**Kick-off: dual pressure gauge for espresso machines**

Several makers of commercial espresso machines want one round panel gauge that shows boiler pressure (0 to 2.5 bar) and pump pressure (0 to 15 bar), for new machines and for spares. Plan on 20,000 a year at a factory cost of no more than 15 euros.

**Reading.** The barista glances at it while working. Neither reading may be mistaken for the other or hidden by it. Between 1 and 1.5 bar, a change of 0.1 bar must move the boiler pointer's tip at least 2 mm. Between 5 and 10 bar, 1 bar must do the same for the pump. After calibration, errors stay within 2.5% of span.

**Fit.** The panel has a 65 mm hole, which the front must cover while staying inside an 80 mm circle. There is 55 mm of depth behind the panel's front face, stems included. The machine's bracket holds the gauge from behind with two M4 screws, 40 mm apart on the horizontal axis. Two copper pipes arrive with G1/8 union nuts and 60 degree nipples, 45 mm apart on the vertical axis, boiler on top. Fitters tighten the nuts to 15 N m. They carry an 11 mm spanner to hold against, and sometimes forget it. The bracket is light and shakes with the pump, so keep the gauge under 200 g.

**Duty.** Expect pump pulses all day, splashes, and up to 60 °C; looped pipes keep live steam away. It must take 1.25 times full scale without a lasting shift. Whatever touches the water must suit drinking water. An internal leak must not build up pressure behind the window, and the circuits must never join.

**Our shop.** We are instrument makers who assemble and adjust at the bench, by hand. There is no money for moulds with moving cores.

## Design

**What the brief fixes**

The boiler sets the scale's length. On an even scale, twenty-five steps of 0.1 bar at 2 mm each need 50 mm of travel at the pointer's tip. The pump sets the strength: 15 bar in use and 18.8 bar in overload. The pipes bring 15 N m at each nut, which must not reach the mechanism.

**Design decisions**

1. **Two half-turn scales, back to back.** Two pointers on one axis would allow longer scales, but one would hide the other. I put the shafts 7 mm apart, one above the other. Both pointers rest to the left; the boiler's sweeps over the top and the pump's underneath. At 18.5 mm long and 180 degrees, each tip travels 58 mm. A sweep of 150 degrees would give only 48 mm. The 6.3 mm pointer bosses pass with 0.7 mm between them.

2. **Two Bourdon tubes in one plane.** A C-shaped flattened tube opens under pressure and needs no sliding seal. Stacking two tubes is the obvious layout, but a second 9.5 mm tube with 1 mm of clearance takes the depth from 47 to 57.5 mm, past the limit of 55. Instead they lie as opposed arcs of 22 mm radius and 165 degrees, each running from its own inlet nearly to the other. Both have a 9.525 x 2 mm section in phosphor bronze. The boiler's wall is 0.15 mm and the pump's 0.35 mm, so that very different pressures give similar movement: an estimated 1.9 and 2.2 mm at the tip.

3. **A lever and one gear pair.** Two millimetres cannot turn a pointer half round directly, since the crank would be about 1 mm long. A link pulls a sector's tail (4.3 mm long for the boiler, 4.9 mm for the pump) through 22.5 degrees. The sector, cut as part of an 80-tooth wheel, drives a 10-tooth pinion 8 times as far. The tails lie on opposite sides of their pivots, so the pointers turn opposite ways. The ticks roughly follow each linkage's own curve.

4. **One pair of plates for both trains.** Two complete movements would double the plates and their jigs. The cost aim decides this, and also the use of the same socket, link, arbor, pinion shaft and pillar in both systems. The hairsprings, which take up play, lie in planes 1.4 mm apart so that they clear each other.

5. **Stops inside the movement.** Each sector has a window round a pillar. The pillar stops it at zero and at 6 degrees of pointer past full scale, so the teeth cannot leave mesh and the hairspring keeps its half turn of preload.

6. **Adjustment by bending.** Screwed adjusters would add pieces to a gauge that is set only once. The link has a 3.5 mm bow that sets the start. The sector's tail has a loop that sets the span. The pointer's hub presses on a 1:20 taper and can be lifted and reset.

7. **A brass backbone for the pipes.** Each socket's 10 x 7 mm neck sits in a closed hole of a 3.42 mm carrier and is silver brazed. If the fitter forgets the spanner, the seam carries the torque: 15,000 / (2 x 66.6 mm² x 3.42 mm) = 33 MPa, low for silver braze. With or without the spanner, the stem's thread relief takes 15,000 x 16 x 8.3 / (π x (8.3⁴ - 3⁴)) = 136 MPa of shear. CW617N brass, softened by the brazing, would yield at about 140 / √3 = 81 MPa, so the sockets are duplex stainless steel, which costs more to machine but yields at about 450 / √3 = 260 MPa. A 10.9 mm square stands 6 mm out of the case for the spanner. The bracket screws into the same carrier, so the case is only clamped between them.

8. **Damping and leaks.** A restrictor with a 0.4 mm hole sits in each inlet. A 3 mm vent in the case's back has 56 times that hole's area, so a leaking tube is throttled on its way in and free on its way out. Each bore is blind and feeds only its own tube.

9. **A plastic case and a crimped front.** A 0.8 mm steel cup of about 9,250 mm² would weigh 58 g against roughly 20 g in ABS, and would use up nearly all the reserve below 200 g. ABS also gives the flange, ledge and keys in one shot. A screwed front ring needs about 8 mm a side beyond the hole (a 5.6 mm head and its edges), or 81 mm in all, which is too wide. A 0.38 mm stainless bezel crimped behind the flange needs 70 mm. The price is that the gauge cannot be opened without spoiling the bezel.

**Making 20,000 a year**

- Case and mask: ABS in two-plate moulds, with draft and every opening along the pull, so no moving cores.
- Bezel: drawn, beaded and pierced from stainless 304.
- Carrier, plates, sectors and links: blanked from C260 brass. Bearings are then drilled in one jig, link eyes reamed, and sector teeth hobbed.
- Dial and pointers: stamped from 5052 aluminium and painted. The dial is then to be pad printed in white inside the ticks: 0 to 2.5 in halves and BOILER BAR above, 0, 5, 10, 15 and PUMP BAR below. This print isn't in the model yet.
- Sockets and end pieces: sawn from bar, duplex stainless steel 2205 for the sockets and CW617N for the end pieces, then milled and threaded; the sockets' stems are turned.
- Restrictors and collets: turned in brass. Arbors and pinion shafts: turned in nickel silver, the pinions also hobbed.
- Pillars, posts, hubs, rivets and link screws: cold headed from brass, which suits 40,000 of each.
- Gasket: cut from closed-cell EPDM sponge on a steel-rule die.
- Tubes: drawn flat in phosphor bronze, then bent on a roller.
- Hairsprings: coiled from 0.05 x 0.3 mm bronze.

Bought: the 64 x 2 mm glass, and M3 and M2 screws with wave washers in A2 stainless, against vibration and damp.

**Assembly, hottest joints first**

1. Silver braze the sockets into the carrier.
2. Solder the end pieces to the tubes and the tubes into the sockets with tin-silver. Press in the restrictors and test for leaks.
3. Build the movement: pillars and posts, pinions with wound hairsprings, sectors, top plate.
4. Set it on the sockets' spigots, screw it down and screw the links to the end pieces.
5. Fit dial and pointers, then calibrate at about 40 °C while everything can be reached.
6. Slide the case on from behind and screw it to the carrier.
7. Lay in mask, window and gasket; crimp the bezel.

**Check against the brief**

| Target | Verdict |
|---|---|
| 0.1 bar moves the boiler tip 2 mm | Met: 7.5 degrees between ticks, 2.4 mm |
| 1 bar moves the pump tip 2 mm | Met: 13.4 degrees, 4.3 mm |
| Readings not confused or hidden | Not hidden: met, separate halves. Not confused: to be tested, once the numerals and names are drawn and printed on the dial |
| Error within 2.5% of span | To be tested; estimated at 1.2% once trimmed, before heat. Bronze softens by about 0.04% per °C, so a gauge trimmed at 20 °C gains 1.6% at 60 °C and misses, at 2.8%. It must be calibrated at about 40 °C instead, which leaves 0.8% either way |
| 65 mm hole, 80 mm circle | Met: 63 mm case, 70 mm bezel |
| Depth 55 mm | Met: 47 mm from the collar that rests on the panel |
| Under 200 g | Met: 157 g, calculated |
| Bracket, pipes, spanner | Met: M4 at 40 mm, G1/8 at 45 mm, 10.9 mm square |
| 15 N m, with or without the spanner | To be tested, as are the brazing and soldering of the duplex steel; calculated at no more than 33 MPa in the seam, and at 136 MPa of shear in the stem's thread relief against a yield of about 260 |
| 1.25 times full scale | To be tested |
| Drinking water | Grades chosen for it; approval to be tested |
| Leak relief, separate circuits | Separation met; relief to be tested |
| Splashes, 60 °C, pulses | To be tested |
| 15 euros | Not costed, so open until pieces and bench time are priced; served by the shared plates, common pieces and moulded case |

**Weak spots**

- The pump tube has little reserve: an estimated 400 MPa in overload against a yield of about 550. Pulses can tire it below that: swings from 0 to 15 bar mean 160 MPa either side of the mean. Its fatigue life must be worked out before release, and its section changed if that falls short.
- Past the upper stop the tube still pulls, and the link's bow and the tail's loop must spring without setting. Their stress at 1.25 times full scale is still to be calculated; if it is too high, both need a stronger section.
- The pump's linkage bends away from a straight line by an estimated 2.4% of span, so its ticks are uneven.
- At zero the link is slightly slack, which shortens the first division.
- With every pivot and hole at its limit, the gears' contact ratio falls to an estimated 1.08. The bearings' positions must therefore be gauged.

design.py (build123d, millimetres) builds the pieces and their assembly, and ends with product, the parts list, where each made piece names the folder of its shop programs. Its other words: bodies: what moves as one, the first standing still; joins: how the copies of a body hold; joints: a tree, each at 0 in the pose drawn; holds_by: the pair that keeps a setting, or hand, or load; stops: copies that meet at the end of a range; loops: pins that close a linkage; couples: gears, screws, belts and cables; springs: their two ends; order: each copy with the way it comes from, and how far; show: about six seconds of the product at work; stands: false if it is held, hung or bolted down; mounted: what a wall, door or bench holds; flexes: a piece that bends as the hinge; part_of: the larger machine; yearly: how many are made in a year; spec: the ratings, loads, sizes and flows of such a product; tolerances: datums, sizes and fits that matter, by piece.

FILE: design.py
"""Dual pressure gauge for an espresso machine: boiler 0 to 2.5 bar above, pump 0 to 15 bar below.

Sizes are in the gauge's own frame: x right, y up, z out of the bezel's face.
The boiler's system is laid out, fed by the upper stem; the pump's is the same turned half round, with the other hand.
"""
from math import acos, atan2, cos, degrees, pi, radians, sin, tan

from build123d import *


BOILER, PUMP = 1, -1  # the hand: which way the sector turns under pressure
FULL_SCALE = {BOILER: 2.5, PUMP: 15}  # bar

BEZEL_D, BEZEL_T, BEZEL_R, SKIRT = 70, 0.38, 1.2, 3.2
CRIMP, CRIMP_ANGLE = 0.9, 45  # the skirt's edge, turned in behind the flange
OPENING = (40, 52, 7)  # width, height, corner radius
BEAD_OUT, BEAD_R, BEAD_FOOT_R, BEAD_SLOPE = 1.7, 1.6, 0.8, 58
GASKET_D, GASKET_LAP, GASKET_T, GASKET_SQUEEZE = 68.6, 0.3, 1.5, 0.5  # it peeps out from under the bezel's lip all round
WINDOW_D, WINDOW_T = 64, 2
WINDOW_Z = -BEZEL_T - GASKET_T + GASKET_SQUEEZE

# Mask
MASK_Z, MASK_WALL, MASK_DEPTH = WINDOW_Z - WINDOW_T, 1.2, 3.7
MASK_OPENING, MASK_SLOPE, DRAFT = (39, 52.8, 8.2), 22, 1
SCALLOP_R, LUG_X, LUG_W, MASK_EDGE_R = 19.4, -15.6, 4.7, 0.4
GATE_X = WINDOW_D / 2 - 0.7  # a flat on the rim keeps the gate's stub off the case
KEY_W, KEY_Y, GASKET_KEY_Y, KEY_PLAY = 3, 30.6, 33.1, 0.15  # mask and gasket are keyed to the case

# Case; the gasket keeps splashes out of the front, and a vent in the back lets a leak out
CASE_D, CASE_WALL, CASE_FLOOR, CASE_R, BACK_Z, CASE_DRAFT = 63, 1.6, 2, 2, -37, 0.6
COLLAR_D, COLLAR_Z, RECESS_D = 67.4, -6, WINDOW_D + 0.3
FLANGE_D, LEAD_IN = 68.9, (0.25, 0.7)  # the bezel's skirt slips over it with 0.34 of play
VENT_D, VENT = 3, (16, -16)
GATE_WELL_D, GATE_WELL_DEEP, GATE_PAD_D = 5, 0.6, 7  # the gate's stub lies sunk in the back, clear of the panel bracket
LEDGE_Z, PARTING_Z = MASK_Z - MASK_WALL, WINDOW_Z - LEAD_IN[1]

# Dial; the ticks are degrees from the pointer's rest
DIAL_Z, DIAL_T = -7.8, 0.46
DIAL_D, DIAL_HOLE, DIAL_SCREW_HOLE = 58, 4.5, 2.2
SCALE_IN, SCALE_OUT, TICK_W, TICK_DEEP = (25.6, 39, 1), (34.4, 48.4, 5.5), 0.5, 0.25
BOILER_TICKS = (0, 26.5, *(64 + 7.5 * k for k in range(6)), 137.5, 180)  # 0, 0.5, 1 to 1.5, 2 and 2.5 bar
PUMP_TICKS = (0, 48.5, *(56 + 13.4 * k for k in range(6)), 140.5, 180)  # 0, 4.5, 5 to 10, 11.5 and 15 bar

# Pointers and hubs
SHAFT_Y, SWEEP, OVERRUN = 3.5, 180, 6
POINTER_Z, POINTER_T, POINTER_L, POINTER_W, BOSS_D = -5.5, 0.46, 18.5, (1.6, 1.1), 6.3
HUB_D, HUB_H, HUB_PIN, HUB_HEAD = 5.6, 1.6, 1, (1.3, 0.7)
HUB_NECK, HUB_L, HUB_BORE_L = 2.4, 3.5, 2.6
TAPER, TAPER_D, TAPER_Z, TAPER_GRIP = 1 / 20, 1, -6.9, 0.01  # the pointer's seat and its small end; thinner than the journal

# Sockets: stems G1/8 B to ISO 228, with a 60 degree seat for the pipe's nipple and a square for an 11 mm spanner.
# Each neck is keyed in a closed hole of the carrier, up to the square's shoulder, and silver brazed there.
PORT_Y, STEM_Z, STEM_D, STEM_PITCH, STEM_CHAMFER = 22.5, -53, 9.728, 0.907, 0.7
SQUARE, SQUARE_Z, RELIEF_D, RELIEF_W, SEAT_D = (10.9, 10.9, 1), -43, 8.3, 2, 6.5
NECK, SPIGOT_D, SPIGOT_H, SPIGOT_PLAY = (10, 7, 2), 5, 1, 0.1  # the spigots locate the movement
BORE_D, BORE_Z, PLUG_SEAT_D, PLUG_SEAT_Z, CROSS_D, CROSS_Z = 3, -27.9, 3.2, -46, 1.2, -28.6
SLOT_DEEP, SOLDER_GAP = 2.5, 0.05
PLUG_L, PLUG_GRIP, ORIFICE_D, PLUG_CUP_D, PLUG_CUP_L = 3, 0.02, 0.4, 1.6, 1.5
PLUG_KNURL = 1.5  # the knurled length holds the restrictor, its plain land seals; drawn smooth

# Carrier; the M4 holes take the machine's panel bracket
CARRIER_T, CARRIER_Z, CARRIER_R, CARRIER_W, ARM_L, ARM_W = 3.42, BACK_Z + CASE_FLOOR, 29.1, 22, 51, 12
CASE_SCREWS, BRACKET_HOLES = [(0, 10), (0, -9)], [(20, 0), (-20, 0)]  # the case fits one way up only
ANVIL_D = 11  # lets an anvil back the pinion shafts while the pointers are pressed on
M3_CLEAR, M4_CLEAR, WASHER_T = 3.4, 4.5, 0.5

# Bourdon tubes, of flat oval section, and the end pieces that cap them
TUBE_W, TUBE_T, TUBE_R, TUBE_ARC, TUBE_TIP, TUBE_Z = 9.525, 2, 22, 165, 3, -25.3
BOILER_WALL, PUMP_WALL = 0.15, 0.35  # at full scale they open 4.2 and 4.85 degrees, at 170 and 320 MPa
CAP, CAP_Z = (3.5, 4, 0.3), -31  # the end piece's section and rear end

# Movement: two trains between one pair of plates, with oiled pivots. A pillar stands in each sector's window and stops it
# at zero and just past full scale. At zero the link is slack by the play of its pins, so the first division is short.
TOP_Z, TOP_T, PILLAR_L, BASE_T = -10.8, 0.91, 7, 1.21
BASE_ARM_W, BASE_MIDDLE, TOP_MARGIN = 8.5, (36, 22, 4), 3
BASE_Z = TOP_Z - PILLAR_L
SOCKET_Z = BASE_Z - BASE_T
BEARING_D, JOURNAL_D, SHAFT_D, END_PLAY, CHAMFER = 1.25, 1.22, 2, 0.3, 0.15  # the bearings are jig drilled
BEARING_FIT, BEARING_POSITION = "H9", 0.05  # they keep the teeth in mesh
MODULE, PINION_TEETH, WHEEL_TEETH, SECTOR_TEETH, SHIFT, BACKLASH = 0.3, 10, 80, 9, 0.45, 0.02
PINION_W, TRAIN_TURN = 2, {BOILER: -15, PUMP: 0}  # each train is swung about its pinion so that its linkage follows its ticks
SECTOR_Z, LEVER_T, SECTOR_HUB_R, SPOKE_W, RIM_R, RAIL_W, STOP_PLAY = -13.6, 0.61, 2.1, 2.6, 10.2, 1, 0.25
TAIL_R, LOOP_W, LOOP_L, LOOP_X, EYE_R = {BOILER: 4.3, PUMP: 4.9}, 1, 4.5, 1.5, 1.5
LINK_L, LINK_W, LINK_T, LINK_BOW, LINK_EYE_R, LINK_HOLE = 35.5, 1.2, 0.46, 3.5, 1.9, 2.1
PIN_SHOULDER, PIN_HEAD, PIN_CROWN = (2.05, 0.76), (3.2, 0.8), 0.3  # of the link's rivet and of its screw
PIN_THREAD, PIN_PITCH, PIN_THREAD_L, PIN_SLOT = 1.6, 0.35, 2.6, (0.5, 0.4)
PIN_RELIEF_D, PIN_RELIEF_L = 1.65, 0.4  # the end piece's counterbore takes the screw's unthreaded neck, so that its shoulder seats
RIVET_D, RIVET_SET = 1.2, (1.8, 0.4)
ARBOR_SEAT, ARBOR_COLLAR, ARBOR_LIP = 2.5, (3.4, 0.8), (2.9, 0.25)
PILLAR_D, PILLAR_R, TENON_D, TENON_HEAD = 2.5, 8.7, 1.8, (2.5, 0.4)
POST_D, POST_X, POST_Y, POST_TENON, POST_HEAD = 4, 24.5, 2, 2.6, (3.5, 0.5)  # the dial fits one way up only
TAPPED = {3: (2.5, 6.2, 7), 2: (1.6, 4.2, 5.2), 1.6: (1.25, 3.3, 4.2)}  # blind threads: drill, thread's depth, drill's depth

# Hairsprings. Each sits off the middle of its collet; turned over for the other hand, it clears its neighbour.
COLLET_D, COLLET_L, COLLET_GRIP, SPRING_OFFSET = 3, 3, 0.02, 0.7
SPRING_T, SPRING_W, SPRING_R, SPRING_HALVES, SPRING_LAP, SPRING_GAP, SPRING_PRELOAD = 0.05, 0.3, 1.85, 9, 90, 0.02, 180

RATIO, CENTRES = WHEEL_TEETH / PINION_TEETH, MODULE * (PINION_TEETH + WHEEL_TEETH) / 2
HALF_SWING = SWEEP / RATIO / 2
LINK_Z, PINION_Z, POST_L = SECTOR_Z + LEVER_T, SECTOR_Z + (LEVER_T - PINION_W) / 2, DIAL_Z - DIAL_T - BASE_Z
REAR_SHOULDER_Z, FRONT_SHOULDER_Z, JOURNAL_Z = BASE_Z + END_PLAY / 2, TOP_Z - END_PLAY / 2, TOP_Z + TOP_T + 0.3
COLLET_Z = PINION_Z - COLLET_L / 2
SPRING_Z = {hand: COLLET_Z + hand * SPRING_OFFSET for hand in FULL_SCALE}
SPRING_START = (0, -(COLLET_D + SPRING_T) / 2 - SPRING_GAP)
POSTS = [(POST_X, POST_Y), (-POST_X, POST_Y)]
PORTS = [(0, PORT_Y), (0, -PORT_Y)]
SHAFTS = [(0, SHAFT_Y), (0, -SHAFT_Y)]
ON, UNDER = (Align.CENTER, Align.CENTER, Align.MIN), (Align.CENTER, Align.CENTER, Align.MAX)


def polar(r, angle):
    return Vector(r * cos(radians(angle)), r * sin(radians(angle)))


def heading(v):
    return degrees(atan2(v.Y, v.X))


def knee(a, ra, b, rb, side):
    """The point ra from a and rb from b, to the left (1) or right (-1) of the line from a to b."""
    d = (b - a).length
    return a + polar(ra, heading(b - a) + side * degrees(acos((ra**2 + d**2 - rb**2) / (2 * ra * d))))


def placed(point, hand):
    """A point of the layout, in the system of that hand."""
    return Vector(point.X, point.Y) * hand


# The linkage at rest. A tube's tip swings about the centroid of its arc.
PINION = Vector(0, SHAFT_Y)
PIVOT = {hand: PINION - polar(CENTRES, turn) for hand, turn in TRAIN_TURN.items()}
PILLAR = {hand: PIVOT[hand] + polar(PILLAR_R, turn) for hand, turn in TRAIN_TURN.items()}
TUBE_ROOT = Vector(NECK[0] / 2 - SLOT_DEEP, PORT_Y)
TUBE_CENTRE = Vector(NECK[0] / 2, PORT_Y - TUBE_R)
TUBE_END = TUBE_CENTRE + polar(TUBE_R, 90 - TUBE_ARC) + polar(TUBE_TIP, -TUBE_ARC)
CENTROID = TUBE_CENTRE + polar(TUBE_R * sin(radians(TUBE_ARC / 2)) / radians(TUBE_ARC / 2), 90 - TUBE_ARC / 2)
TIP_PIN = TUBE_END + polar(CAP[0] / 2 - SLOT_DEEP, -TUBE_ARC)
TAIL_PIN = {hand: knee(PIVOT[hand], r, TIP_PIN, LINK_L, -hand) for hand, r in TAIL_R.items()}
PILLARS = [placed(PILLAR[hand], hand) for hand in TAIL_R]
BEARINGS = [placed(point, hand) for hand in TAIL_R for point in (PINION, PIVOT[hand])]


def tube_swing(hand, reading):
    """Degrees that a tube has opened when its pointer has turned so many degrees."""
    tail = PIVOT[hand] + (TAIL_PIN[hand] - PIVOT[hand]).rotate(Axis.Z, hand * reading / RATIO)
    tip = knee(CENTROID, (TIP_PIN - CENTROID).length, tail, LINK_L, 1)
    return heading(tip - CENTROID) - heading(TIP_PIN - CENTROID)


def turned(*profile):
    """The half section through (diameter, z) corners, to be revolved about z."""
    with BuildSketch(Plane.XZ) as section:
        Polygon(*[(d / 2, z) for d, z in profile], align=None)
    return section.sketch


def drilled(d, start, end):
    """Corners of a drilled hole that ends in the drill's 118 degree point."""
    return [(d, start), (d, end), (0, end + (1 if end > start else -1) * d / 2 / tan(radians(59)))]


def tapped(size, top):
    """Corners of a blind thread that runs down from top."""
    drill, thread, depth = TAPPED[size]
    return [(size, top), (size, top - thread), *drilled(drill, top - thread, top - depth)]


def rim(builder, d, z):
    return builder.edges().filter_by(GeomType.CIRCLE).sort_by_distance((d / 2, 0, z))[0]


def sharp(sketch):
    """The corners of a sketch's outline, which a die wants rounded."""
    edges = sketch.face().outer_wire().order_edges()
    kinks = [edge @ 0 for before, edge in zip([edges[-1], *edges], edges) if (before % 1).get_angle(edge % 0) > 5]
    return sketch.vertices().filter_by(lambda v: any((v.center() - kink).length < 1e-3 for kink in kinks))


def grown(shape, by):
    return shape[0] + 2 * by, shape[1] + 2 * by, shape[2] + by


def pressed_form(inset, depth):
    """All that lies inside the drawn bezel's outer face (inset 0) or inner face (inset one thickness)."""
    crest, foot, slope = BEAD_R - inset, BEAD_FOOT_R + inset, BEAD_SLOPE
    half, path = (crest + foot) * sin(radians(slope)), grown(OPENING, BEAD_OUT)
    with BuildSketch() as rail:
        RectangleRounded(*path)
    with BuildPart() as form:
        with Locations((0, 0, -inset)):
            Cylinder(BEZEL_D / 2 - inset, depth - inset, align=UNDER)
        fillet(form.edges().sort_by(Axis.Z)[-1], BEZEL_R - inset)
        with BuildSketch(Plane((path[0] / 2, 0, -inset), x_dir=(1, 0, 0), z_dir=(0, -1, 0))):
            with BuildLine():
                rise = JernArc((-half, 0), (1, 0), foot, slope)
                top = JernArc(rise @ 1, rise % 1, crest, -2 * slope)
                fall = JernArc(top @ 1, top % 1, foot, slope)
                Polyline(fall @ 1, (half, -1), (-half, -1), rise @ 0)
            make_face()
        sweep(path=rail.wire())
    return form.part


def make_bezel(crimped=True):
    mean = (BEZEL_D - BEZEL_T) / 2
    with BuildPart() as bezel:
        add(pressed_form(0, SKIRT))
        add(pressed_form(BEZEL_T, SKIRT), mode=Mode.SUBTRACT)
        with BuildSketch():
            RectangleRounded(*OPENING)
        extrude(amount=SKIRT, both=True, mode=Mode.SUBTRACT)
        with BuildSketch(Plane.XZ):
            with BuildLine():
                if crimped:
                    bend = JernArc((mean, -SKIRT), (0, -1), 1.5 * BEZEL_T, -CRIMP_ANGLE)
                    PolarLine(bend @ 1, CRIMP, direction=bend % 1)
                else:
                    PolarLine((mean, -SKIRT), CRIMP + 1.5 * BEZEL_T * radians(CRIMP_ANGLE), -90)
            trace(line_width=BEZEL_T)
        revolve(axis=Axis.Z)
    return bezel.part


def make_gasket():
    with BuildPart() as gasket:
        with BuildSketch():
            Circle(GASKET_D / 2)
            RectangleRounded(*grown(OPENING, -GASKET_LAP), mode=Mode.SUBTRACT)
            with Locations((0, GASKET_KEY_Y - KEY_PLAY)):
                RectangleRounded(KEY_W + 2 * KEY_PLAY, KEY_W, 0.3, align=(Align.CENTER, Align.MIN), mode=Mode.SUBTRACT)
        extrude(amount=GASKET_T)
    return gasket.part


def make_window():
    with BuildPart() as window:
        Cylinder(WINDOW_D / 2, WINDOW_T, align=UNDER)
    return window.part


def mask_well(wall):
    """The sloping well round the scales, scalloped for the pointers' tips, grown by a wall."""
    with BuildPart() as well:
        for z in (0, MASK_DEPTH):
            with BuildSketch(Plane.XY.offset(-z)):
                RectangleRounded(*grown(MASK_OPENING, wall - z * tan(radians(MASK_SLOPE))))
        loft()
        with Locations(*SHAFTS):
            Cone(SCALLOP_R + wall - MASK_DEPTH * tan(radians(DRAFT)), SCALLOP_R + wall, MASK_DEPTH, align=UNDER)
    return well.part


def mask_lug(wall):
    """The guard between the pointers, which rest just clear of it, or with a wall the core behind it."""
    with BuildPart() as lug:
        with BuildSketch(Plane.XY.offset(-wall)):
            with Locations((LUG_X - wall, 0)):
                RectangleRounded(LUG_X + SCALLOP_R + 2 * MASK_WALL, LUG_W - 2 * wall, 0.5, align=(Align.MAX, Align.CENTER))
        extrude(amount=MASK_DEPTH - wall, dir=(0, 0, -1), taper=-DRAFT)
        fillet(lug.edges().group_by(Axis.Z)[-1], MASK_EDGE_R)
    return lug.part


def make_mask():
    with BuildPart() as mask:
        Cylinder(WINDOW_D / 2, MASK_WALL, align=UNDER)
        split(bisect_by=Plane.YZ.offset(GATE_X), keep=Keep.BOTTOM)
        add(mask_well(MASK_WALL))
        fillet(mask.faces().filter_by_position(Axis.Z, -MASK_WALL - 0.01, -MASK_WALL + 0.01).filter_by(Plane.XY)[0].inner_wires()[0].edges(), MASK_WALL / 4)
        add(mask_well(0), mode=Mode.SUBTRACT)
        add(mask_lug(0))
        add(mask_lug(MASK_WALL), mode=Mode.SUBTRACT)
        with Locations((0, KEY_Y - KEY_PLAY, 0)):
            Box(KEY_W + 2 * KEY_PLAY, KEY_W, MASK_WALL, align=(Align.CENTER, Align.MIN, Align.MAX), mode=Mode.SUBTRACT)
    return mask.part


def case_d(z):
    return CASE_D - 2 * (COLLAR_Z - z) * tan(radians(CASE_DRAFT))


def gate_well(d, z):
    """Corners of a dish with 45 degree sides and a floor d across, sunk into the face at z."""
    return [(0, z + GATE_WELL_DEEP), (d, z + GATE_WELL_DEEP), (d + 2 * GATE_WELL_DEEP, z)]


def case_outside():
    """The back of the flange is a cone, which the crimp closes on."""
    draft = 0.08
    cone = [(d, -SKIRT - BEZEL_T * tan(radians(CRIMP_ANGLE / 2)) - (BEZEL_D - d) / 2 + BEZEL_T) for d in (COLLAR_D, FLANGE_D - draft)]
    with BuildPart() as outside:
        revolve(turned(*gate_well(GATE_WELL_D, BACK_Z), (case_d(BACK_Z), BACK_Z), (CASE_D, COLLAR_Z), (COLLAR_D - draft, COLLAR_Z), *cone,
                       (FLANGE_D, PARTING_Z), (FLANGE_D - 2 * LEAD_IN[0], WINDOW_Z), (0, WINDOW_Z)), Axis.Z)
        fillet(rim(outside, case_d(BACK_Z), BACK_Z), CASE_R)
        fillet(rim(outside, CASE_D, COLLAR_Z), CASE_WALL / 4)
    return outside.part


def make_case():
    lead_z, floor_d = LEDGE_Z - 2, case_d(CARRIER_Z) - 2 * CASE_WALL
    with BuildPart() as room:
        revolve(turned((0, WINDOW_Z), (RECESS_D + 0.15, WINDOW_Z), (RECESS_D, LEDGE_Z), (2 * KEY_Y, LEDGE_Z),
                       (case_d(lead_z) - 2 * CASE_WALL, lead_z), (floor_d, CARRIER_Z), *gate_well(GATE_PAD_D, CARRIER_Z)[::-1]), Axis.Z)
        fillet(rim(room, floor_d, CARRIER_Z), CASE_R - CASE_WALL)
        fillet(rim(room, RECESS_D, LEDGE_Z), 0.15)
    with BuildPart() as case:
        add(case_outside())
        add(room.part, mode=Mode.SUBTRACT)
        with Locations((0, KEY_Y, LEDGE_Z)):
            Box(KEY_W, 2, MASK_WALL - 0.2, align=(Align.CENTER, Align.MIN, Align.MIN))
        with Locations((0, GASKET_KEY_Y, WINDOW_Z)):
            Box(KEY_W, 1, GASKET_T / 2, align=(Align.CENTER, Align.MIN, Align.MIN))
        with BuildSketch(Plane.XY.offset(BACK_Z)):
            with Locations(*PORTS):
                RectangleRounded(*grown(SQUARE, 0.3))
            with Locations(*CASE_SCREWS):
                Circle(M3_CLEAR / 2)
            with Locations(*BRACKET_HOLES):
                Circle(M4_CLEAR / 2)
            with Locations(VENT):
                Circle(VENT_D / 2)
        extrude(amount=CASE_FLOOR + 1, mode=Mode.SUBTRACT)
    return case.part


def ticks():
    """Middle, length and direction of each tick's floor; it runs across the scale's band, away from its shaft."""
    with BuildSketch() as band:
        RectangleRounded(*SCALE_OUT)
        RectangleRounded(*SCALE_IN, mode=Mode.SUBTRACT)
    marks = []
    for hand, angles in ((BOILER, BOILER_TICKS), (PUMP, PUMP_TICKS)):
        for way in (180 - hand * angle for angle in angles):
            shaft = placed(PINION, hand)
            tick = band.face().intersect(Edge.make_line(shaft, shaft + polar(DIAL_D / 2, way))).edges()[0]
            marks.append((tick.center(), round(tick.length - 2 * TICK_DEEP, 1), way))
    return marks


def dial_blank():
    with BuildPart() as blank:
        with BuildSketch():
            Circle(DIAL_D / 2)
            with Locations(*SHAFTS):
                Circle(DIAL_HOLE / 2, mode=Mode.SUBTRACT)
            with Locations(*POSTS):
                Circle(DIAL_SCREW_HOLE / 2, mode=Mode.SUBTRACT)
        extrude(amount=DIAL_T)
    return blank.part


def make_dial():
    """Each tick is a groove pressed into the face, with its rib on the back."""
    marks = ticks()
    with BuildPart() as dial:
        add(dial_blank())
        for face, mode in ((0, Mode.ADD), (DIAL_T, Mode.SUBTRACT)):
            with BuildSketch(Plane.XY.offset(face - TICK_DEEP)):
                for middle, length, way in marks:
                    with Locations(middle):
                        Rectangle(length, TICK_W, rotation=way)
            extrude(amount=TICK_DEEP, taper=-45, mode=mode)
    return dial.part


def make_pointer():
    root, tip = POINTER_W
    with BuildPart() as pointer:
        with BuildSketch() as outline:
            Circle(BOSS_D / 2)
            Polygon((0, root / 2), (-POINTER_L, tip / 2), (-POINTER_L, -tip / 2), (0, -root / 2), align=None)
            fillet(sharp(outline), 0.35)
            Circle(HUB_PIN / 2, mode=Mode.SUBTRACT)
        extrude(amount=POINTER_T)
    return pointer.part


def tenon(d, start, length, head, staked):
    """Corners of a tenon from start through a plate (length is signed), with its staked head, or the plain blank of the same volume."""
    way, end = (1 if length > 0 else -1), start + length
    if staked:
        return [(d, start), (d, end), (head[0], end), (head[0], end + way * head[1]), (0, end + way * head[1])]
    slim = d - 0.05
    end = start + (length * d**2 + way * head[1] * head[0] ** 2) / slim**2
    return [(slim, start), (slim, end), (0, end)]


def taper(z):
    """The diameter of the pointer's seat at that depth."""
    return TAPER_D + TAPER * (TAPER_Z - z)

def hub_profile(staked):
    bore = [(taper(POINTER_Z + z) - TAPER_GRIP, z) for z in (HUB_BORE_L - HUB_L, -HUB_L)]
    return [(0, HUB_BORE_L - HUB_L), *bore, (HUB_NECK, -HUB_L), (HUB_NECK, -HUB_H), (HUB_D, -HUB_H), (HUB_D, 0), *tenon(HUB_PIN, 0, POINTER_T, HUB_HEAD, staked)]


def make_hub(staked=True):
    with BuildPart() as hub:
        revolve(turned(*hub_profile(staked)), Axis.Z)
    return hub.part

def tube_seat(x):
    """The section of the slot that a tube's end is soldered in, on a face square to x."""
    with BuildSketch(Plane.YZ.offset(x)) as seat:
        with Locations((0, TUBE_Z)):
            SlotOverall(TUBE_W + 2 * SOLDER_GAP, TUBE_T + 2 * SOLDER_GAP, rotation=90)
    return seat.sketch


def make_socket():
    cone = (SEAT_D - PLUG_SEAT_D) / 2 / tan(radians(30))
    relief_z, top = SQUARE_Z - RELIEF_W, SOCKET_Z + SPIGOT_H
    with BuildPart() as socket:
        for section, start, end in ((SQUARE, SQUARE_Z, CARRIER_Z), (NECK, CARRIER_Z, SOCKET_Z)):
            with BuildSketch(Plane.XY.offset(start)):
                RectangleRounded(*section)
            extrude(amount=end - start)
        with Locations((0, 0, SOCKET_Z)):
            Cylinder(SPIGOT_D / 2, SPIGOT_H, align=ON)
        revolve(turned((0, SQUARE_Z), (RELIEF_D, SQUARE_Z), (RELIEF_D, relief_z), (STEM_D, relief_z), (STEM_D, STEM_Z + STEM_CHAMFER),
                       (STEM_D - 2 * STEM_CHAMFER, STEM_Z), (0, STEM_Z)), Axis.Z)
        revolve(turned((0, STEM_Z), (SEAT_D, STEM_Z), (PLUG_SEAT_D, STEM_Z + cone), (PLUG_SEAT_D, PLUG_SEAT_Z), *drilled(BORE_D, PLUG_SEAT_Z, BORE_Z)), Axis.Z, mode=Mode.SUBTRACT)
        revolve(turned((0, top), *tapped(3, top)), Axis.Z, mode=Mode.SUBTRACT)
        extrude(tube_seat(NECK[0] / 2), amount=-SLOT_DEEP, mode=Mode.SUBTRACT)
        with BuildSketch(Plane.YZ):
            with Locations((0, CROSS_Z)):
                Circle(CROSS_D / 2)
        extrude(amount=NECK[0] / 2, mode=Mode.SUBTRACT)
    return socket.part


def make_restrictor():
    d = PLUG_SEAT_D + PLUG_GRIP
    with BuildPart() as plug:
        revolve(turned((0, 0), (d - 2 * CHAMFER, 0), (d, -2 * CHAMFER), (d, -PLUG_L), *drilled(PLUG_CUP_D, -PLUG_L, PLUG_CUP_L - PLUG_L)), Axis.Z)
        Hole(ORIFICE_D / 2)
    return plug.part


def make_carrier():
    with BuildPart() as carrier:
        with BuildSketch() as outline:
            Circle(CARRIER_R)
            Rectangle(CARRIER_W, 2 * CARRIER_R + 1, mode=Mode.INTERSECT)
            SlotOverall(ARM_L, ARM_W)
            fillet(sharp(outline), 3)
            with Locations(*PORTS):
                RectangleRounded(*grown(NECK, SOLDER_GAP), mode=Mode.SUBTRACT)
            Circle(ANVIL_D / 2, mode=Mode.SUBTRACT)
            with Locations(*CASE_SCREWS):
                Circle(3 / 2, mode=Mode.SUBTRACT)
            with Locations(*BRACKET_HOLES):
                Circle(4 / 2, mode=Mode.SUBTRACT)
        extrude(amount=CARRIER_T)
    return carrier.part


def make_tube(wall):
    with BuildPart() as tube:
        with BuildLine() as path:
            root = PolarLine(TUBE_ROOT, SLOT_DEEP, 0)
            arc = JernArc(root @ 1, root % 1, TUBE_R, -TUBE_ARC)
            Line(arc @ 1, TUBE_END)
        with BuildSketch(Plane(TUBE_ROOT, x_dir=(0, 0, 1), z_dir=(1, 0, 0))):
            SlotOverall(TUBE_W, TUBE_T)
            SlotOverall(TUBE_W - 2 * wall, TUBE_T - 2 * wall, mode=Mode.SUBTRACT)
        sweep(path=path.wire())
    return tube.part


def make_end_piece():
    """A cap whose slot laps the tube's tip all round; its front end takes the link's screw."""
    with BuildPart() as cap:
        with BuildSketch(Plane.XY.offset(CAP_Z)):
            RectangleRounded(*CAP)
        extrude(amount=LINK_Z - CAP_Z)
        extrude(tube_seat(CAP[0] / 2), amount=-SLOT_DEEP, mode=Mode.SUBTRACT)
        revolve(turned((0, LINK_Z), *tapped(PIN_THREAD, LINK_Z)), Axis.Z, mode=Mode.SUBTRACT)
        with Locations((0, 0, LINK_Z)):
            Hole(PIN_RELIEF_D / 2, PIN_RELIEF_L)
    return cap.part


def make_link():
    """Its bow is bent more or less to set where the sector lifts off its stop."""
    ends = [(0, 0), (LINK_L, 0)]
    with BuildPart() as link:
        with BuildSketch() as outline:
            with BuildLine():
                SagittaArc(*ends, -LINK_BOW)
            trace(line_width=LINK_W)
            with Locations(*ends):
                Circle(LINK_EYE_R)
                Circle(LINK_HOLE / 2, mode=Mode.SUBTRACT)
            fillet(sharp(outline), 1)
        extrude(amount=LINK_T)
    return link.part


def link_pin(*shank):
    """A head and the shoulder that the link turns on, over the corners of a shank."""
    (d, h), (head_d, head_h) = PIN_SHOULDER, PIN_HEAD
    with BuildPart() as pin:
        revolve(turned((0, h + head_h), (head_d, h + head_h), (head_d, h), (d, h), (d, 0), *shank), Axis.Z)
        fillet(pin.edges().sort_by(Axis.Z)[-1], PIN_CROWN)
    return pin.part


def make_rivet(staked=True):
    return link_pin(*tenon(RIVET_D, 0, -LEVER_T, RIVET_SET, staked))


def make_link_screw():
    with BuildPart() as screw:
        add(link_pin((PIN_THREAD, 0), (PIN_THREAD, -PIN_THREAD_L), (0, -PIN_THREAD_L)))
        with Locations((0, 0, PIN_SHOULDER[1] + PIN_HEAD[1])):
            Box(2 * PIN_HEAD[0], *PIN_SLOT, align=UNDER, mode=Mode.SUBTRACT)
    return screw.part


def tip_r(teeth, shift):
    return MODULE * (teeth / 2 + 1 + shift)


def root_r(teeth, shift):
    return MODULE * (teeth / 2 - 1.25 + shift)


def tooth(teeth, shift):
    """One 20 degree involute tooth, on the x axis."""
    pressure, tip, root = radians(20), tip_r(teeth, shift), root_r(teeth, shift)
    base = MODULE * teeth / 2 * cos(pressure)
    half = (pi / 2 + 2 * shift * tan(pressure) - BACKLASH / MODULE) / teeth + tan(pressure) - pressure
    low = max(base, root - 0.02)
    flank = [polar(r, degrees(half - tan(acos(base / r)) + acos(base / r))) for r in (low, (low + tip) / 2, tip)]
    with BuildSketch() as shape:
        with BuildLine():
            ThreePointArc(*flank)
            Polyline((root - 0.1, 0), polar(root - 0.1, heading(flank[0])), flank[0])
            Line(flank[2], (flank[2].X, 0))
            mirror(about=Plane.XZ)
        make_face()
    return shape.sketch


def sector_outline(hand, outer_r):
    """Hub, spoke, the window round the pillar, rim, and the looped tail, which is squeezed or spread to set the span."""
    span, r = SECTOR_TEETH * 180 / WHEEL_TEETH, TAIL_R[hand]
    rest = HALF_SWING - degrees(STOP_PLAY / PILLAR_R)
    with BuildLine() as swing:
        CenterArc((0, 0), PILLAR_R, hand * rest, -hand * (2 * rest + OVERRUN / RATIO))
    with BuildSketch() as tail:
        with BuildLine():
            Line((LOOP_X, 0), (LOOP_X, -hand * LOOP_L))
            ThreePointArc((LOOP_X, -hand * LOOP_L), ((LOOP_X + r) / 2, -hand * (LOOP_L + (r - LOOP_X) / 2)), (r, -hand * LOOP_L))
            Line((r, -hand * LOOP_L), (r, 0))
        trace(line_width=LOOP_W)
        with Locations((r, 0)):
            Circle(EYE_R)
            Circle(RIVET_D / 2, mode=Mode.SUBTRACT)
    with BuildSketch() as outline:
        with BuildLine():
            CenterArc((0, 0), (RIM_R + outer_r) / 2, -span, 2 * span)
        trace(line_width=outer_r - RIM_R)
        SlotArc(swing.edge(), PILLAR_D + 2 * (STOP_PLAY + RAIL_W))
        Rectangle(PILLAR_R, SPOKE_W, align=(Align.MIN, Align.CENTER))
        Circle(SECTOR_HUB_R)
        add(tail.sketch, rotation=heading(TAIL_PIN[hand] - PIVOT[hand]) - TRAIN_TURN[hand] + hand * HALF_SWING)
        fillet(sharp(outline).filter_by(lambda v: v.center().length < outer_r - 0.1), 0.3)
        SlotArc(swing.edge(), PILLAR_D + 2 * STOP_PLAY, mode=Mode.SUBTRACT)
        Circle(ARBOR_SEAT / 2, mode=Mode.SUBTRACT)
    return outline.sketch


def make_sector(hand):
    outline, one = sector_outline(hand, root_r(WHEEL_TEETH, -SHIFT)), tooth(WHEEL_TEETH, -SHIFT)
    span = (SECTOR_TEETH - 1) * 360 / WHEEL_TEETH
    with BuildPart() as sector:
        with BuildSketch():
            add(outline)
            with PolarLocations(0, SECTOR_TEETH, -span / 2, span, endpoint=True):
                add(one)
        extrude(amount=LEVER_T)
    return sector.part


def shaft_end(d, start, end):
    """Corners of a journal, from its shoulder to its chamfered end."""
    return [(d, start), (d, end - (CHAMFER if end > start else -CHAMFER)), (d - 2 * CHAMFER, end), (0, end)]


def rear_journal():
    return shaft_end(JOURNAL_D, REAR_SHOULDER_Z, SOCKET_Z - 0.3)[::-1]


def arbor_profile(staked):
    (collar_d, collar_h), (lip_d, lip_h) = ARBOR_COLLAR, ARBOR_LIP
    if staked:
        seat = [(ARBOR_SEAT, LINK_Z), (lip_d, LINK_Z), (lip_d, LINK_Z + lip_h), (SHAFT_D, LINK_Z + lip_h)]
    else:
        top = LINK_Z + lip_h * (lip_d**2 - SHAFT_D**2) / (ARBOR_SEAT**2 - SHAFT_D**2)
        seat = [(ARBOR_SEAT, top), (SHAFT_D, top)]
    return [*rear_journal(), (SHAFT_D, REAR_SHOULDER_Z), (SHAFT_D, SECTOR_Z - collar_h), (collar_d, SECTOR_Z - collar_h), (collar_d, SECTOR_Z),
            (ARBOR_SEAT, SECTOR_Z), *seat, (SHAFT_D, FRONT_SHOULDER_Z), *shaft_end(JOURNAL_D, FRONT_SHOULDER_Z, JOURNAL_Z)]


def make_arbor(staked=True):
    with BuildPart() as arbor:
        revolve(turned(*arbor_profile(staked)), Axis.Z)
    return arbor.part


def pinion_profile(d):
    seat = SHAFT_D + COLLET_GRIP
    return [*rear_journal(), (seat - CHAMFER, REAR_SHOULDER_Z), (seat, REAR_SHOULDER_Z + CHAMFER), (seat, PINION_Z), (d, PINION_Z), (d, PINION_Z + PINION_W),
            (SHAFT_D, PINION_Z + PINION_W), (SHAFT_D, FRONT_SHOULDER_Z), (JOURNAL_D, FRONT_SHOULDER_Z), (JOURNAL_D, JOURNAL_Z),
            *[(taper(z), z) for z in (JOURNAL_Z + 0.1, TAPER_Z)], (0, TAPER_Z)]


def make_pinion():
    one = tooth(PINION_TEETH, SHIFT)
    with BuildPart() as pinion:
        revolve(turned(*pinion_profile(2 * root_r(PINION_TEETH, SHIFT))), Axis.Z)
        with BuildSketch(Plane.XY.offset(PINION_Z)):
            with PolarLocations(0, PINION_TEETH):
                add(one)
        extrude(amount=PINION_W)
    return pinion.part


def make_collet():
    with BuildPart() as collet:
        Cylinder(COLLET_D / 2, COLLET_L)
        Hole(SHAFT_D / 2)
    return collet.part


def spring_path():
    """Each bend's (degrees, radius): a lap on the collet, half turns that lie further apart outward, and a lap round the pillar."""
    inner, hook = -SPRING_START[1], (PILLAR_D + SPRING_T) / 2 + SPRING_GAP
    outer = CENTRES - PILLAR_R - hook
    radii = [inner, *(SPRING_R * (outer / SPRING_R) ** (k / (SPRING_HALVES - 1)) for k in range(SPRING_HALVES))]
    return [(SPRING_LAP, inner), *[(180, (a + b) / 2) for a, b in zip(radii, radii[1:])], (-SPRING_LAP, hook)]


def make_hairspring():
    """Both laps are soldered; it is wound half a turn at zero."""
    with BuildPart() as spring:
        with BuildSketch():
            with BuildLine():
                start, way = SPRING_START, (1, 0)
                for angle, r in spring_path():
                    bend = JernArc(start, way, r, angle)
                    start, way = bend @ 1, bend % 1
            trace(line_width=SPRING_T)
        extrude(amount=SPRING_W / 2, both=True)
    return spring.part


def pillar_profile(staked):
    return [*tenon(TENON_D, 0, -BASE_T, TENON_HEAD, staked)[::-1], (PILLAR_D, 0), (PILLAR_D, PILLAR_L), *tenon(TENON_D, PILLAR_L, TOP_T, TENON_HEAD, staked)]


def make_pillar(staked=True):
    with BuildPart() as pillar:
        revolve(turned(*pillar_profile(staked)), Axis.Z)
    return pillar.part


def post_profile(staked):
    return [*tenon(POST_TENON, 0, -BASE_T, POST_HEAD, staked)[::-1], (POST_D, 0), (POST_D, POST_L)]


def make_dial_post(staked=True):
    with BuildPart() as post:
        revolve(turned(*post_profile(staked), *tapped(2, POST_L)), Axis.Z)
    return post.part


def make_base_plate():
    with BuildPart() as plate:
        with BuildSketch() as outline:
            SlotCenterToCenter(2 * PORT_Y, BASE_ARM_W, rotation=90)
            with Locations((0, POST_Y)):
                SlotCenterToCenter(2 * POST_X, BASE_ARM_W)
                RectangleRounded(*BASE_MIDDLE)
            fillet(sharp(outline), 2)
            with Locations(PORTS[0]):
                Circle((SPIGOT_D + SPIGOT_PLAY) / 2, mode=Mode.SUBTRACT)
            with Locations(PORTS[1]):
                SlotCenterToCenter(3 * SPIGOT_PLAY, SPIGOT_D + SPIGOT_PLAY, rotation=90, mode=Mode.SUBTRACT)
            with Locations(*POSTS):
                Circle(POST_TENON / 2, mode=Mode.SUBTRACT)
            with Locations(*PILLARS):
                Circle(TENON_D / 2, mode=Mode.SUBTRACT)
            with Locations(*BEARINGS):
                Circle(BEARING_D / 2, mode=Mode.SUBTRACT)
        extrude(amount=BASE_T)
    return plate.part


def make_top_plate():
    with BuildPart() as plate:
        with BuildSketch():
            Polygon(*BEARINGS, align=None)
            offset(amount=TOP_MARGIN)
            with Locations(*PILLARS):
                Circle(TENON_D / 2, mode=Mode.SUBTRACT)
            with Locations(*BEARINGS):
                Circle(BEARING_D / 2, mode=Mode.SUBTRACT)
        extrude(amount=TOP_T)
    return plate.part


def make_screw(d, length, head_d, head_h):
    """ISO 7045 pan head, cross recessed."""
    with BuildPart() as screw:
        Cylinder(head_d / 2, head_h, align=ON)
        fillet(screw.edges().sort_by(Axis.Z)[-1], head_h / 2)
        Cylinder(d / 2, length, align=UNDER)
        with BuildSketch(Plane.XY.offset(head_h)):
            Rectangle(d, d / 5)
            Rectangle(d / 5, d)
        extrude(amount=-head_h / 2, mode=Mode.SUBTRACT)
    return screw.part


def make_washer(bore, d):
    """DIN 137 wave washer, pressed flat; it keeps its screw tight while the pump shakes the machine."""
    with BuildPart() as washer:
        Cylinder(d / 2, WASHER_T, align=ON)
        Hole(bore / 2)
    return washer.part


GAUGE = Pos(0, 0, BEZEL_D / 2) * Rot(90, 0, 0)


def at(point, z, hand=BOILER, turn=0):
    """The place of a point of the layout, at depth z, in the system of that hand."""
    x, y, *_ = point
    return GAUGE * Rot(0, 0, 90 - 90 * hand) * Pos(x, y, z) * Rot(0, 0, turn)


def flip(hand):
    return Rot(90 - 90 * hand, 0, 0)


if __name__ == "__main__":
    O, both = (0, 0), (BOILER, PUMP)
    socket, restrictor, end_piece, link, rivet = make_socket(), make_restrictor(), make_end_piece(), make_link(), make_rivet()
    pillar, post, arbor, pinion, hairspring = make_pillar(), make_dial_post(), make_arbor(), make_pinion(), make_hairspring()
    hub, pointer, screw, dial_screw = make_hub(), make_pointer(), make_screw(3, 6, 5.6, 2.4), make_screw(2, 4, 4, 1.6)
    washer, dial_washer, collet, link_screw = make_washer(3.2, 7), make_washer(2.2, 5), make_collet(), make_link_screw()
    assembly = Compound(children=[
        at(O, 0) * make_case(),  # Case-1
        at(O, 0) * make_bezel(),  # Bezel-1
        at(O, WINDOW_Z - GASKET_SQUEEZE) * make_gasket(),  # Gasket-1
        at(O, WINDOW_Z) * make_window(),  # Window-1
        at(O, MASK_Z) * make_mask(),  # Mask-1
        at(O, DIAL_Z - DIAL_T) * make_dial(),  # Dial-1
        at(O, CARRIER_Z) * make_carrier(),  # Carrier-1
        *[at(PORTS[0], 0, h) * socket for h in both],  # Socket
        *[at(PORTS[0], PLUG_SEAT_Z, h) * restrictor for h in both],  # Restrictor
        at(O, TUBE_Z, BOILER) * make_tube(BOILER_WALL),  # Boiler tube-1
        at(O, TUBE_Z, PUMP) * make_tube(PUMP_WALL),  # Pump tube-1
        *[at(TIP_PIN, 0, h, 180 - TUBE_ARC) * end_piece for h in both],  # End piece
        at(O, SOCKET_Z) * make_base_plate(),  # Base plate-1
        at(O, TOP_Z) * make_top_plate(),  # Top plate-1
        *[at(PILLAR[h], BASE_Z, h) * pillar for h in both],  # Pillar
        *[at(p, BASE_Z) * post for p in POSTS],  # Dial post
        at(PIVOT[BOILER], SECTOR_Z, BOILER, TRAIN_TURN[BOILER] - HALF_SWING) * make_sector(BOILER),  # Boiler sector-1
        at(PIVOT[PUMP], SECTOR_Z, PUMP, TRAIN_TURN[PUMP] + HALF_SWING) * make_sector(PUMP),  # Pump sector-1
        *[at(PIVOT[h], 0, h) * arbor for h in both],  # Arbor
        *[at(TAIL_PIN[h], LINK_Z + (PIN_SHOULDER[1] - LINK_T) / 2, h, heading(TIP_PIN - TAIL_PIN[h])) * link for h in both],  # Link
        *[at(TAIL_PIN[h], LINK_Z, h) * rivet for h in both],  # Rivet
        *[at(TIP_PIN, LINK_Z, h) * link_screw for h in both],  # Link screw
        *[at(PINION, 0, h, TRAIN_TURN[h]) * pinion for h in both],  # Pinion shaft
        *[at(PINION, COLLET_Z, h) * collet for h in both],  # Collet
        *[at(PINION, SPRING_Z[h], h, TRAIN_TURN[h]) * flip(h) * hairspring for h in both],  # Hairspring
        *[at(p, POINTER_Z) * hub for p in SHAFTS],  # Hub
        *[at(p, POINTER_Z) * pointer for p in SHAFTS],  # Pointer
        *[at(p, BASE_Z) * washer for p in PORTS],  # Movement washer
        *[at(p, BASE_Z + WASHER_T) * screw for p in PORTS],  # Movement screw
        *[at(p, BACK_Z - WASHER_T) * washer for p in CASE_SCREWS],  # Case washer
        *[at(p, BACK_Z - WASHER_T) * Rot(180, 0, 0) * screw for p in CASE_SCREWS],  # Case screw
        *[at(p, DIAL_Z) * dial_washer for p in POSTS],  # Dial washer
        *[at(p, DIAL_Z + WASHER_T) * dial_screw for p in POSTS],  # Dial screw
    ])


def spot(point, z, hand):
    return [round(v, 4) for v in at(point, z, hand).position]


def along(angle, hand):
    return [round(v, 4) for v in at((0, 0), 0, hand, angle).x_axis.direction]


def made(name, material, finish, **more):
    return name, {"folder": name.lower().replace(" ", "_"), "material": material, "finish": finish, **more}


def stainless(name, size):
    """A bought fastener in A2, which bears steam and lies on brass without corroding."""
    return name, {"bought": size, "material": "stainless steel 304", "finish": "stainless steel"}


FRONT, BACK = [0, -1, 0], [0, 1, 0]
SYSTEMS = [("boiler", BOILER, 1), ("pump", PUMP, 2)]  # name, hand, number of its copies
LIMIT = {name: round(tube_swing(hand, SWEEP + OVERRUN), 3) for name, hand, _ in SYSTEMS}


def put(*copies, way=FRONT, travel=20):
    return {"put": list(copies), "from": way, "travel": travel}


def pair(name):
    return f"{name}-1", f"{name}-2"


product = {
    "name": "Dual boiler and pump pressure gauge, 63 mm",
    "yearly": 20000,
    "part_of": "espresso machine", "stands": False, "mounted": ["Case-1"],

    "pieces": dict([
        made("Case", "ABS", "white plastic"),
        made("Bezel", "stainless steel 304", "stainless steel", set=True),
        made("Gasket", "foam", "black rubber"),  # closed-cell EPDM sponge
        made("Mask", "ABS", "#33373b plastic"),
        made("Dial", "aluminium 5052-H32", "#3a3d40 paint"),
        made("Pointer", "aluminium 5052-H32", "white paint"),
        made("Hub", "brass C260", "brass", set=True),
        made("Carrier", "brass C260", "brass"),
        made("Socket", "stainless steel 2205", "stainless steel"),  # duplex, which is still strong enough for 15 N m after brazing
        made("Restrictor", "brass CW617N", "brass"),  # the drinking-water grade, as is the end piece
        made("Boiler tube", "phosphor bronze", "bronze", flexible=True),  # tubes and hairsprings are stress relieved after bending
        made("Pump tube", "phosphor bronze", "bronze", flexible=True),
        made("End piece", "brass CW617N", "brass", threads=[{"male": False, "d": PIN_THREAD, "pitch": PIN_PITCH, "from": [0, 0, LINK_Z - PIN_RELIEF_L], "to": [0, 0, LINK_Z - TAPPED[PIN_THREAD][1]]}]),
        made("Base plate", "brass C260", "brass"),
        made("Top plate", "brass C260", "brass"),
        made("Pillar", "brass C260", "brass", set=True),
        made("Dial post", "brass C260", "brass", set=True),
        made("Boiler sector", "brass C260", "brass"),
        made("Pump sector", "brass C260", "brass"),
        made("Arbor", "nickel silver", "nickel silver", set=True),
        made("Link", "brass C260", "brass"),
        made("Rivet", "brass C260", "brass", set=True),
        made("Link screw", "brass C260", "brass", threads=[{"male": True, "d": PIN_THREAD, "pitch": PIN_PITCH, "from": [0, 0, 0], "to": [0, 0, -PIN_THREAD_L]}]),
        made("Pinion shaft", "nickel silver", "nickel silver"),
        made("Collet", "brass C360", "brass"),
        made("Hairspring", "phosphor bronze", "bronze", flexible=True),
        ("Window", {"bought": "glass disc 64 x 2", "material": "glass", "finish": "clear", "grams": 16}),
        stainless("Movement screw", "ISO7045 M3x6"),
        stainless("Case screw", "ISO7045 M3x6"),
        stainless("Dial screw", "ISO7045 M2x4"),
        stainless("Movement washer", "DIN137 M3"),
        stainless("Case washer", "DIN137 M3"),
        stainless("Dial washer", "DIN137 M2"),
    ]),
    "tolerances": {plate: {"features": [{"at": [p.X, p.Y, t / 2], "size": BEARING_FIT, "position": BEARING_POSITION} for p in BEARINGS]}
                   for plate, t in (("Base plate", BASE_T), ("Top plate", TOP_T))},
    "bodies": {"frame": ["Case-1"], **{f"{name} {body}": copies for name, _, n in SYSTEMS for body, copies in {
        "tip": [f"End piece-{n}", f"Link screw-{n}"],
        "link": [f"Link-{n}"],
        "sector": [f"{name.title()} sector-1", f"Arbor-{n}", f"Rivet-{n}"],
        "pointer": [f"Pinion shaft-{n}", f"Collet-{n}", f"Hub-{n}", f"Pointer-{n}"]}.items()}},
    "joins": [["Bezel-1", "Case-1", "crimp"], *[join for name, _, n in SYSTEMS for join in (
        [f"Socket-{n}", "Carrier-1", "solder"],  # silver brazed by torch at 700 C (cadmium-free Ag 155), before any soft solder
        [f"{name.title()} tube-1", f"Socket-{n}", "solder"],  # lead-free tin-silver, as at the tip
        [f"{name.title()} tube-1", f"End piece-{n}", "solder"],
        [f"Restrictor-{n}", f"Socket-{n}", "press"],
        [f"Pillar-{n}", "Base plate-1", "stake"],
        [f"Pillar-{n}", "Top plate-1", "stake"],
        [f"Dial post-{n}", "Base plate-1", "stake"],
        [f"Arbor-{n}", f"{name.title()} sector-1", "stake"],
        [f"Rivet-{n}", f"{name.title()} sector-1", "stake"],
        [f"Collet-{n}", f"Pinion shaft-{n}", "press"],
        [f"Hairspring-{n}", f"Pillar-{n}", "solder"],  # soft solder, with a fine iron; its inner lap is soldered to the collet alike
        [f"Hub-{n}", f"Pointer-{n}", "stake"],
        [f"Hub-{n}", f"Pinion shaft-{n}", "press"])]],
    "joints": [joint for name, hand, n in SYSTEMS for joint in (
        # the tube bends all along its arc; a hinge at the arc's centroid moves its tip the same way
        {"name": f"{name} pressure", "type": "hinge", "on": "frame", "moves": f"{name} tip", "at": spot(CENTROID, TUBE_Z, hand), "axis": FRONT,
         "range": [0, LIMIT[name]], "flexes": f"{name.title()} tube-1", "holds_by": "load"},
        {"name": f"{name} link", "type": "hinge", "on": f"{name} tip", "moves": f"{name} link", "at": spot(TIP_PIN, LINK_Z, hand), "axis": FRONT},
        {"name": f"{name} sector", "type": "hinge", "on": "frame", "moves": f"{name} sector", "at": spot(PIVOT[hand], SECTOR_Z, hand), "axis": [0, -hand, 0]},
        {"name": f"{name} pointer", "type": "hinge", "on": "frame", "moves": f"{name} pointer", "at": spot(PINION, SECTOR_Z, hand), "axis": [0, hand, 0]})],
    "loops": [{"between": [f"{name} link", f"{name} sector"], "at": spot(TAIL_PIN[hand], LINK_Z, hand), "axis": FRONT} for name, hand, _ in SYSTEMS],
    "couples": [{"follows": f"{name} pointer", "drive": f"{name} sector", "ratio": RATIO, "between": [f"Pinion shaft-{n}", f"{name.title()} sector-1"]} for name, _, n in SYSTEMS],
    "stops": [{"joint": f"{name} pressure", "at": end, "between": [f"{name.title()} sector-1", f"Pillar-{n}"]} for name, _, n in SYSTEMS for end in (0, LIMIT[name])],
    "springs": [spring for name, hand, n in SYSTEMS for spring in (
        {"copy": f"{name.title()} tube-1", "from": ["frame", spot(TUBE_ROOT, TUBE_Z, hand)], "to": [f"{name} tip", spot(TUBE_END, TUBE_Z, hand)]},
        {"copy": f"Hairspring-{n}", "from": ["frame", spot(PILLAR[hand] + polar(PILLAR_D / 2, TRAIN_TURN[hand]), SPRING_Z[hand], hand)],
         "to": [f"{name} pointer", spot(PINION + polar(COLLET_D / 2, TRAIN_TURN[hand]), SPRING_Z[hand], hand)]})],
    "order": [
        put("Carrier-1"), put(*pair("Socket"), way=BACK, travel=45),
        *[step for name, hand, n in SYSTEMS for step in (
            {"group": f"{name} element", "steps": [put(f"{name.title()} tube-1"), put(f"End piece-{n}", way=along(-TUBE_ARC, hand), travel=5)]},
            {"put": [f"@{name} element"], "path": [[4 * hand, 0, 0], [0, -25, 0]]})],
        put(*pair("Restrictor"), way=BACK),
        {"group": "movement", "steps": [
            put("Base plate-1"), put(*pair("Pillar")), put(*pair("Dial post")),
            *[step for name, _, n in SYSTEMS[::-1] for step in (
                {"group": f"{name} pinion", "steps": [put(f"Collet-{n}"), put(f"Hairspring-{n}"), put(f"Pinion shaft-{n}")]},
                put(f"@{name} pinion"))],
            # each pinion is wound half a turn and its sector meshed against the zero stop
            *[step for name, _, n in SYSTEMS for step in (
                {"group": f"{name} sector", "steps": [put(f"Arbor-{n}"), put(f"{name.title()} sector-1"), put(f"Link-{n}"), put(f"Rivet-{n}")]},
                put(f"@{name} sector"))],
            put("Top plate-1")]},
        put("@movement"), put(*pair("Movement washer")), put(*pair("Movement screw")),
        put(*pair("Link screw")),  # pliers hold the end piece by its flats
        put("Dial-1"), put(*pair("Dial washer")), put(*pair("Dial screw")),
        *[step for name, _, n in SYSTEMS for step in ({"group": f"{name} hand", "steps": [put(f"Hub-{n}"), put(f"Pointer-{n}")]}, put(f"@{name} hand"))],
        # before casing, each system is calibrated against a master gauge: span at the tail's loop, start at the link's bow
        put("Case-1", way=BACK, travel=60), put(*pair("Case washer"), way=BACK), put(*pair("Case screw"), way=BACK),
        put("Mask-1"), put("Window-1"), put("Gasket-1"), put("Bezel-1")],
    "show": [{"move": {"boiler pressure": tube_swing(BOILER, 80)}, "seconds": 1.5},
             {"move": {"pump pressure": tube_swing(PUMP, 110)}, "seconds": 1.2},
             {"move": {f"{name} pressure": tube_swing(hand, SWEEP) for name, hand, _ in SYSTEMS}, "seconds": 1.5},
             {"move": {"boiler pressure": 0, "pump pressure": 0}, "seconds": 1.8}],
    "spec": {
        "size": [BEZEL_D, None, BEZEL_D], "grams": 157, "mates": [["Socket-1", "G1/8"], ["Socket-2", "G1/8"], ["Carrier-1", "M4"]],
        "loads": [{"in": f"{name.title()} tube-1", "bar": FULL_SCALE[hand]} for name, hand, _ in SYSTEMS],
        # each passage is a dead end, guarded by the machine's own safety valves: "out" is the tube's shut tip
        "flows": [{"of": "water", "bar": bar, "in": spot(PORTS[0], STEM_Z + 2, hand), "out": spot(TUBE_END - polar(1, -TUBE_ARC), TUBE_Z, hand), "bore": ORIFICE_D}
                  for hand, bar in FULL_SCALE.items()],
        "work": [{"drive": f"{name} pressure", "by": "fluid", "out": f"{name} pointer", "travel": SWEEP + OVERRUN} for name, _, _ in SYSTEMS]},
}
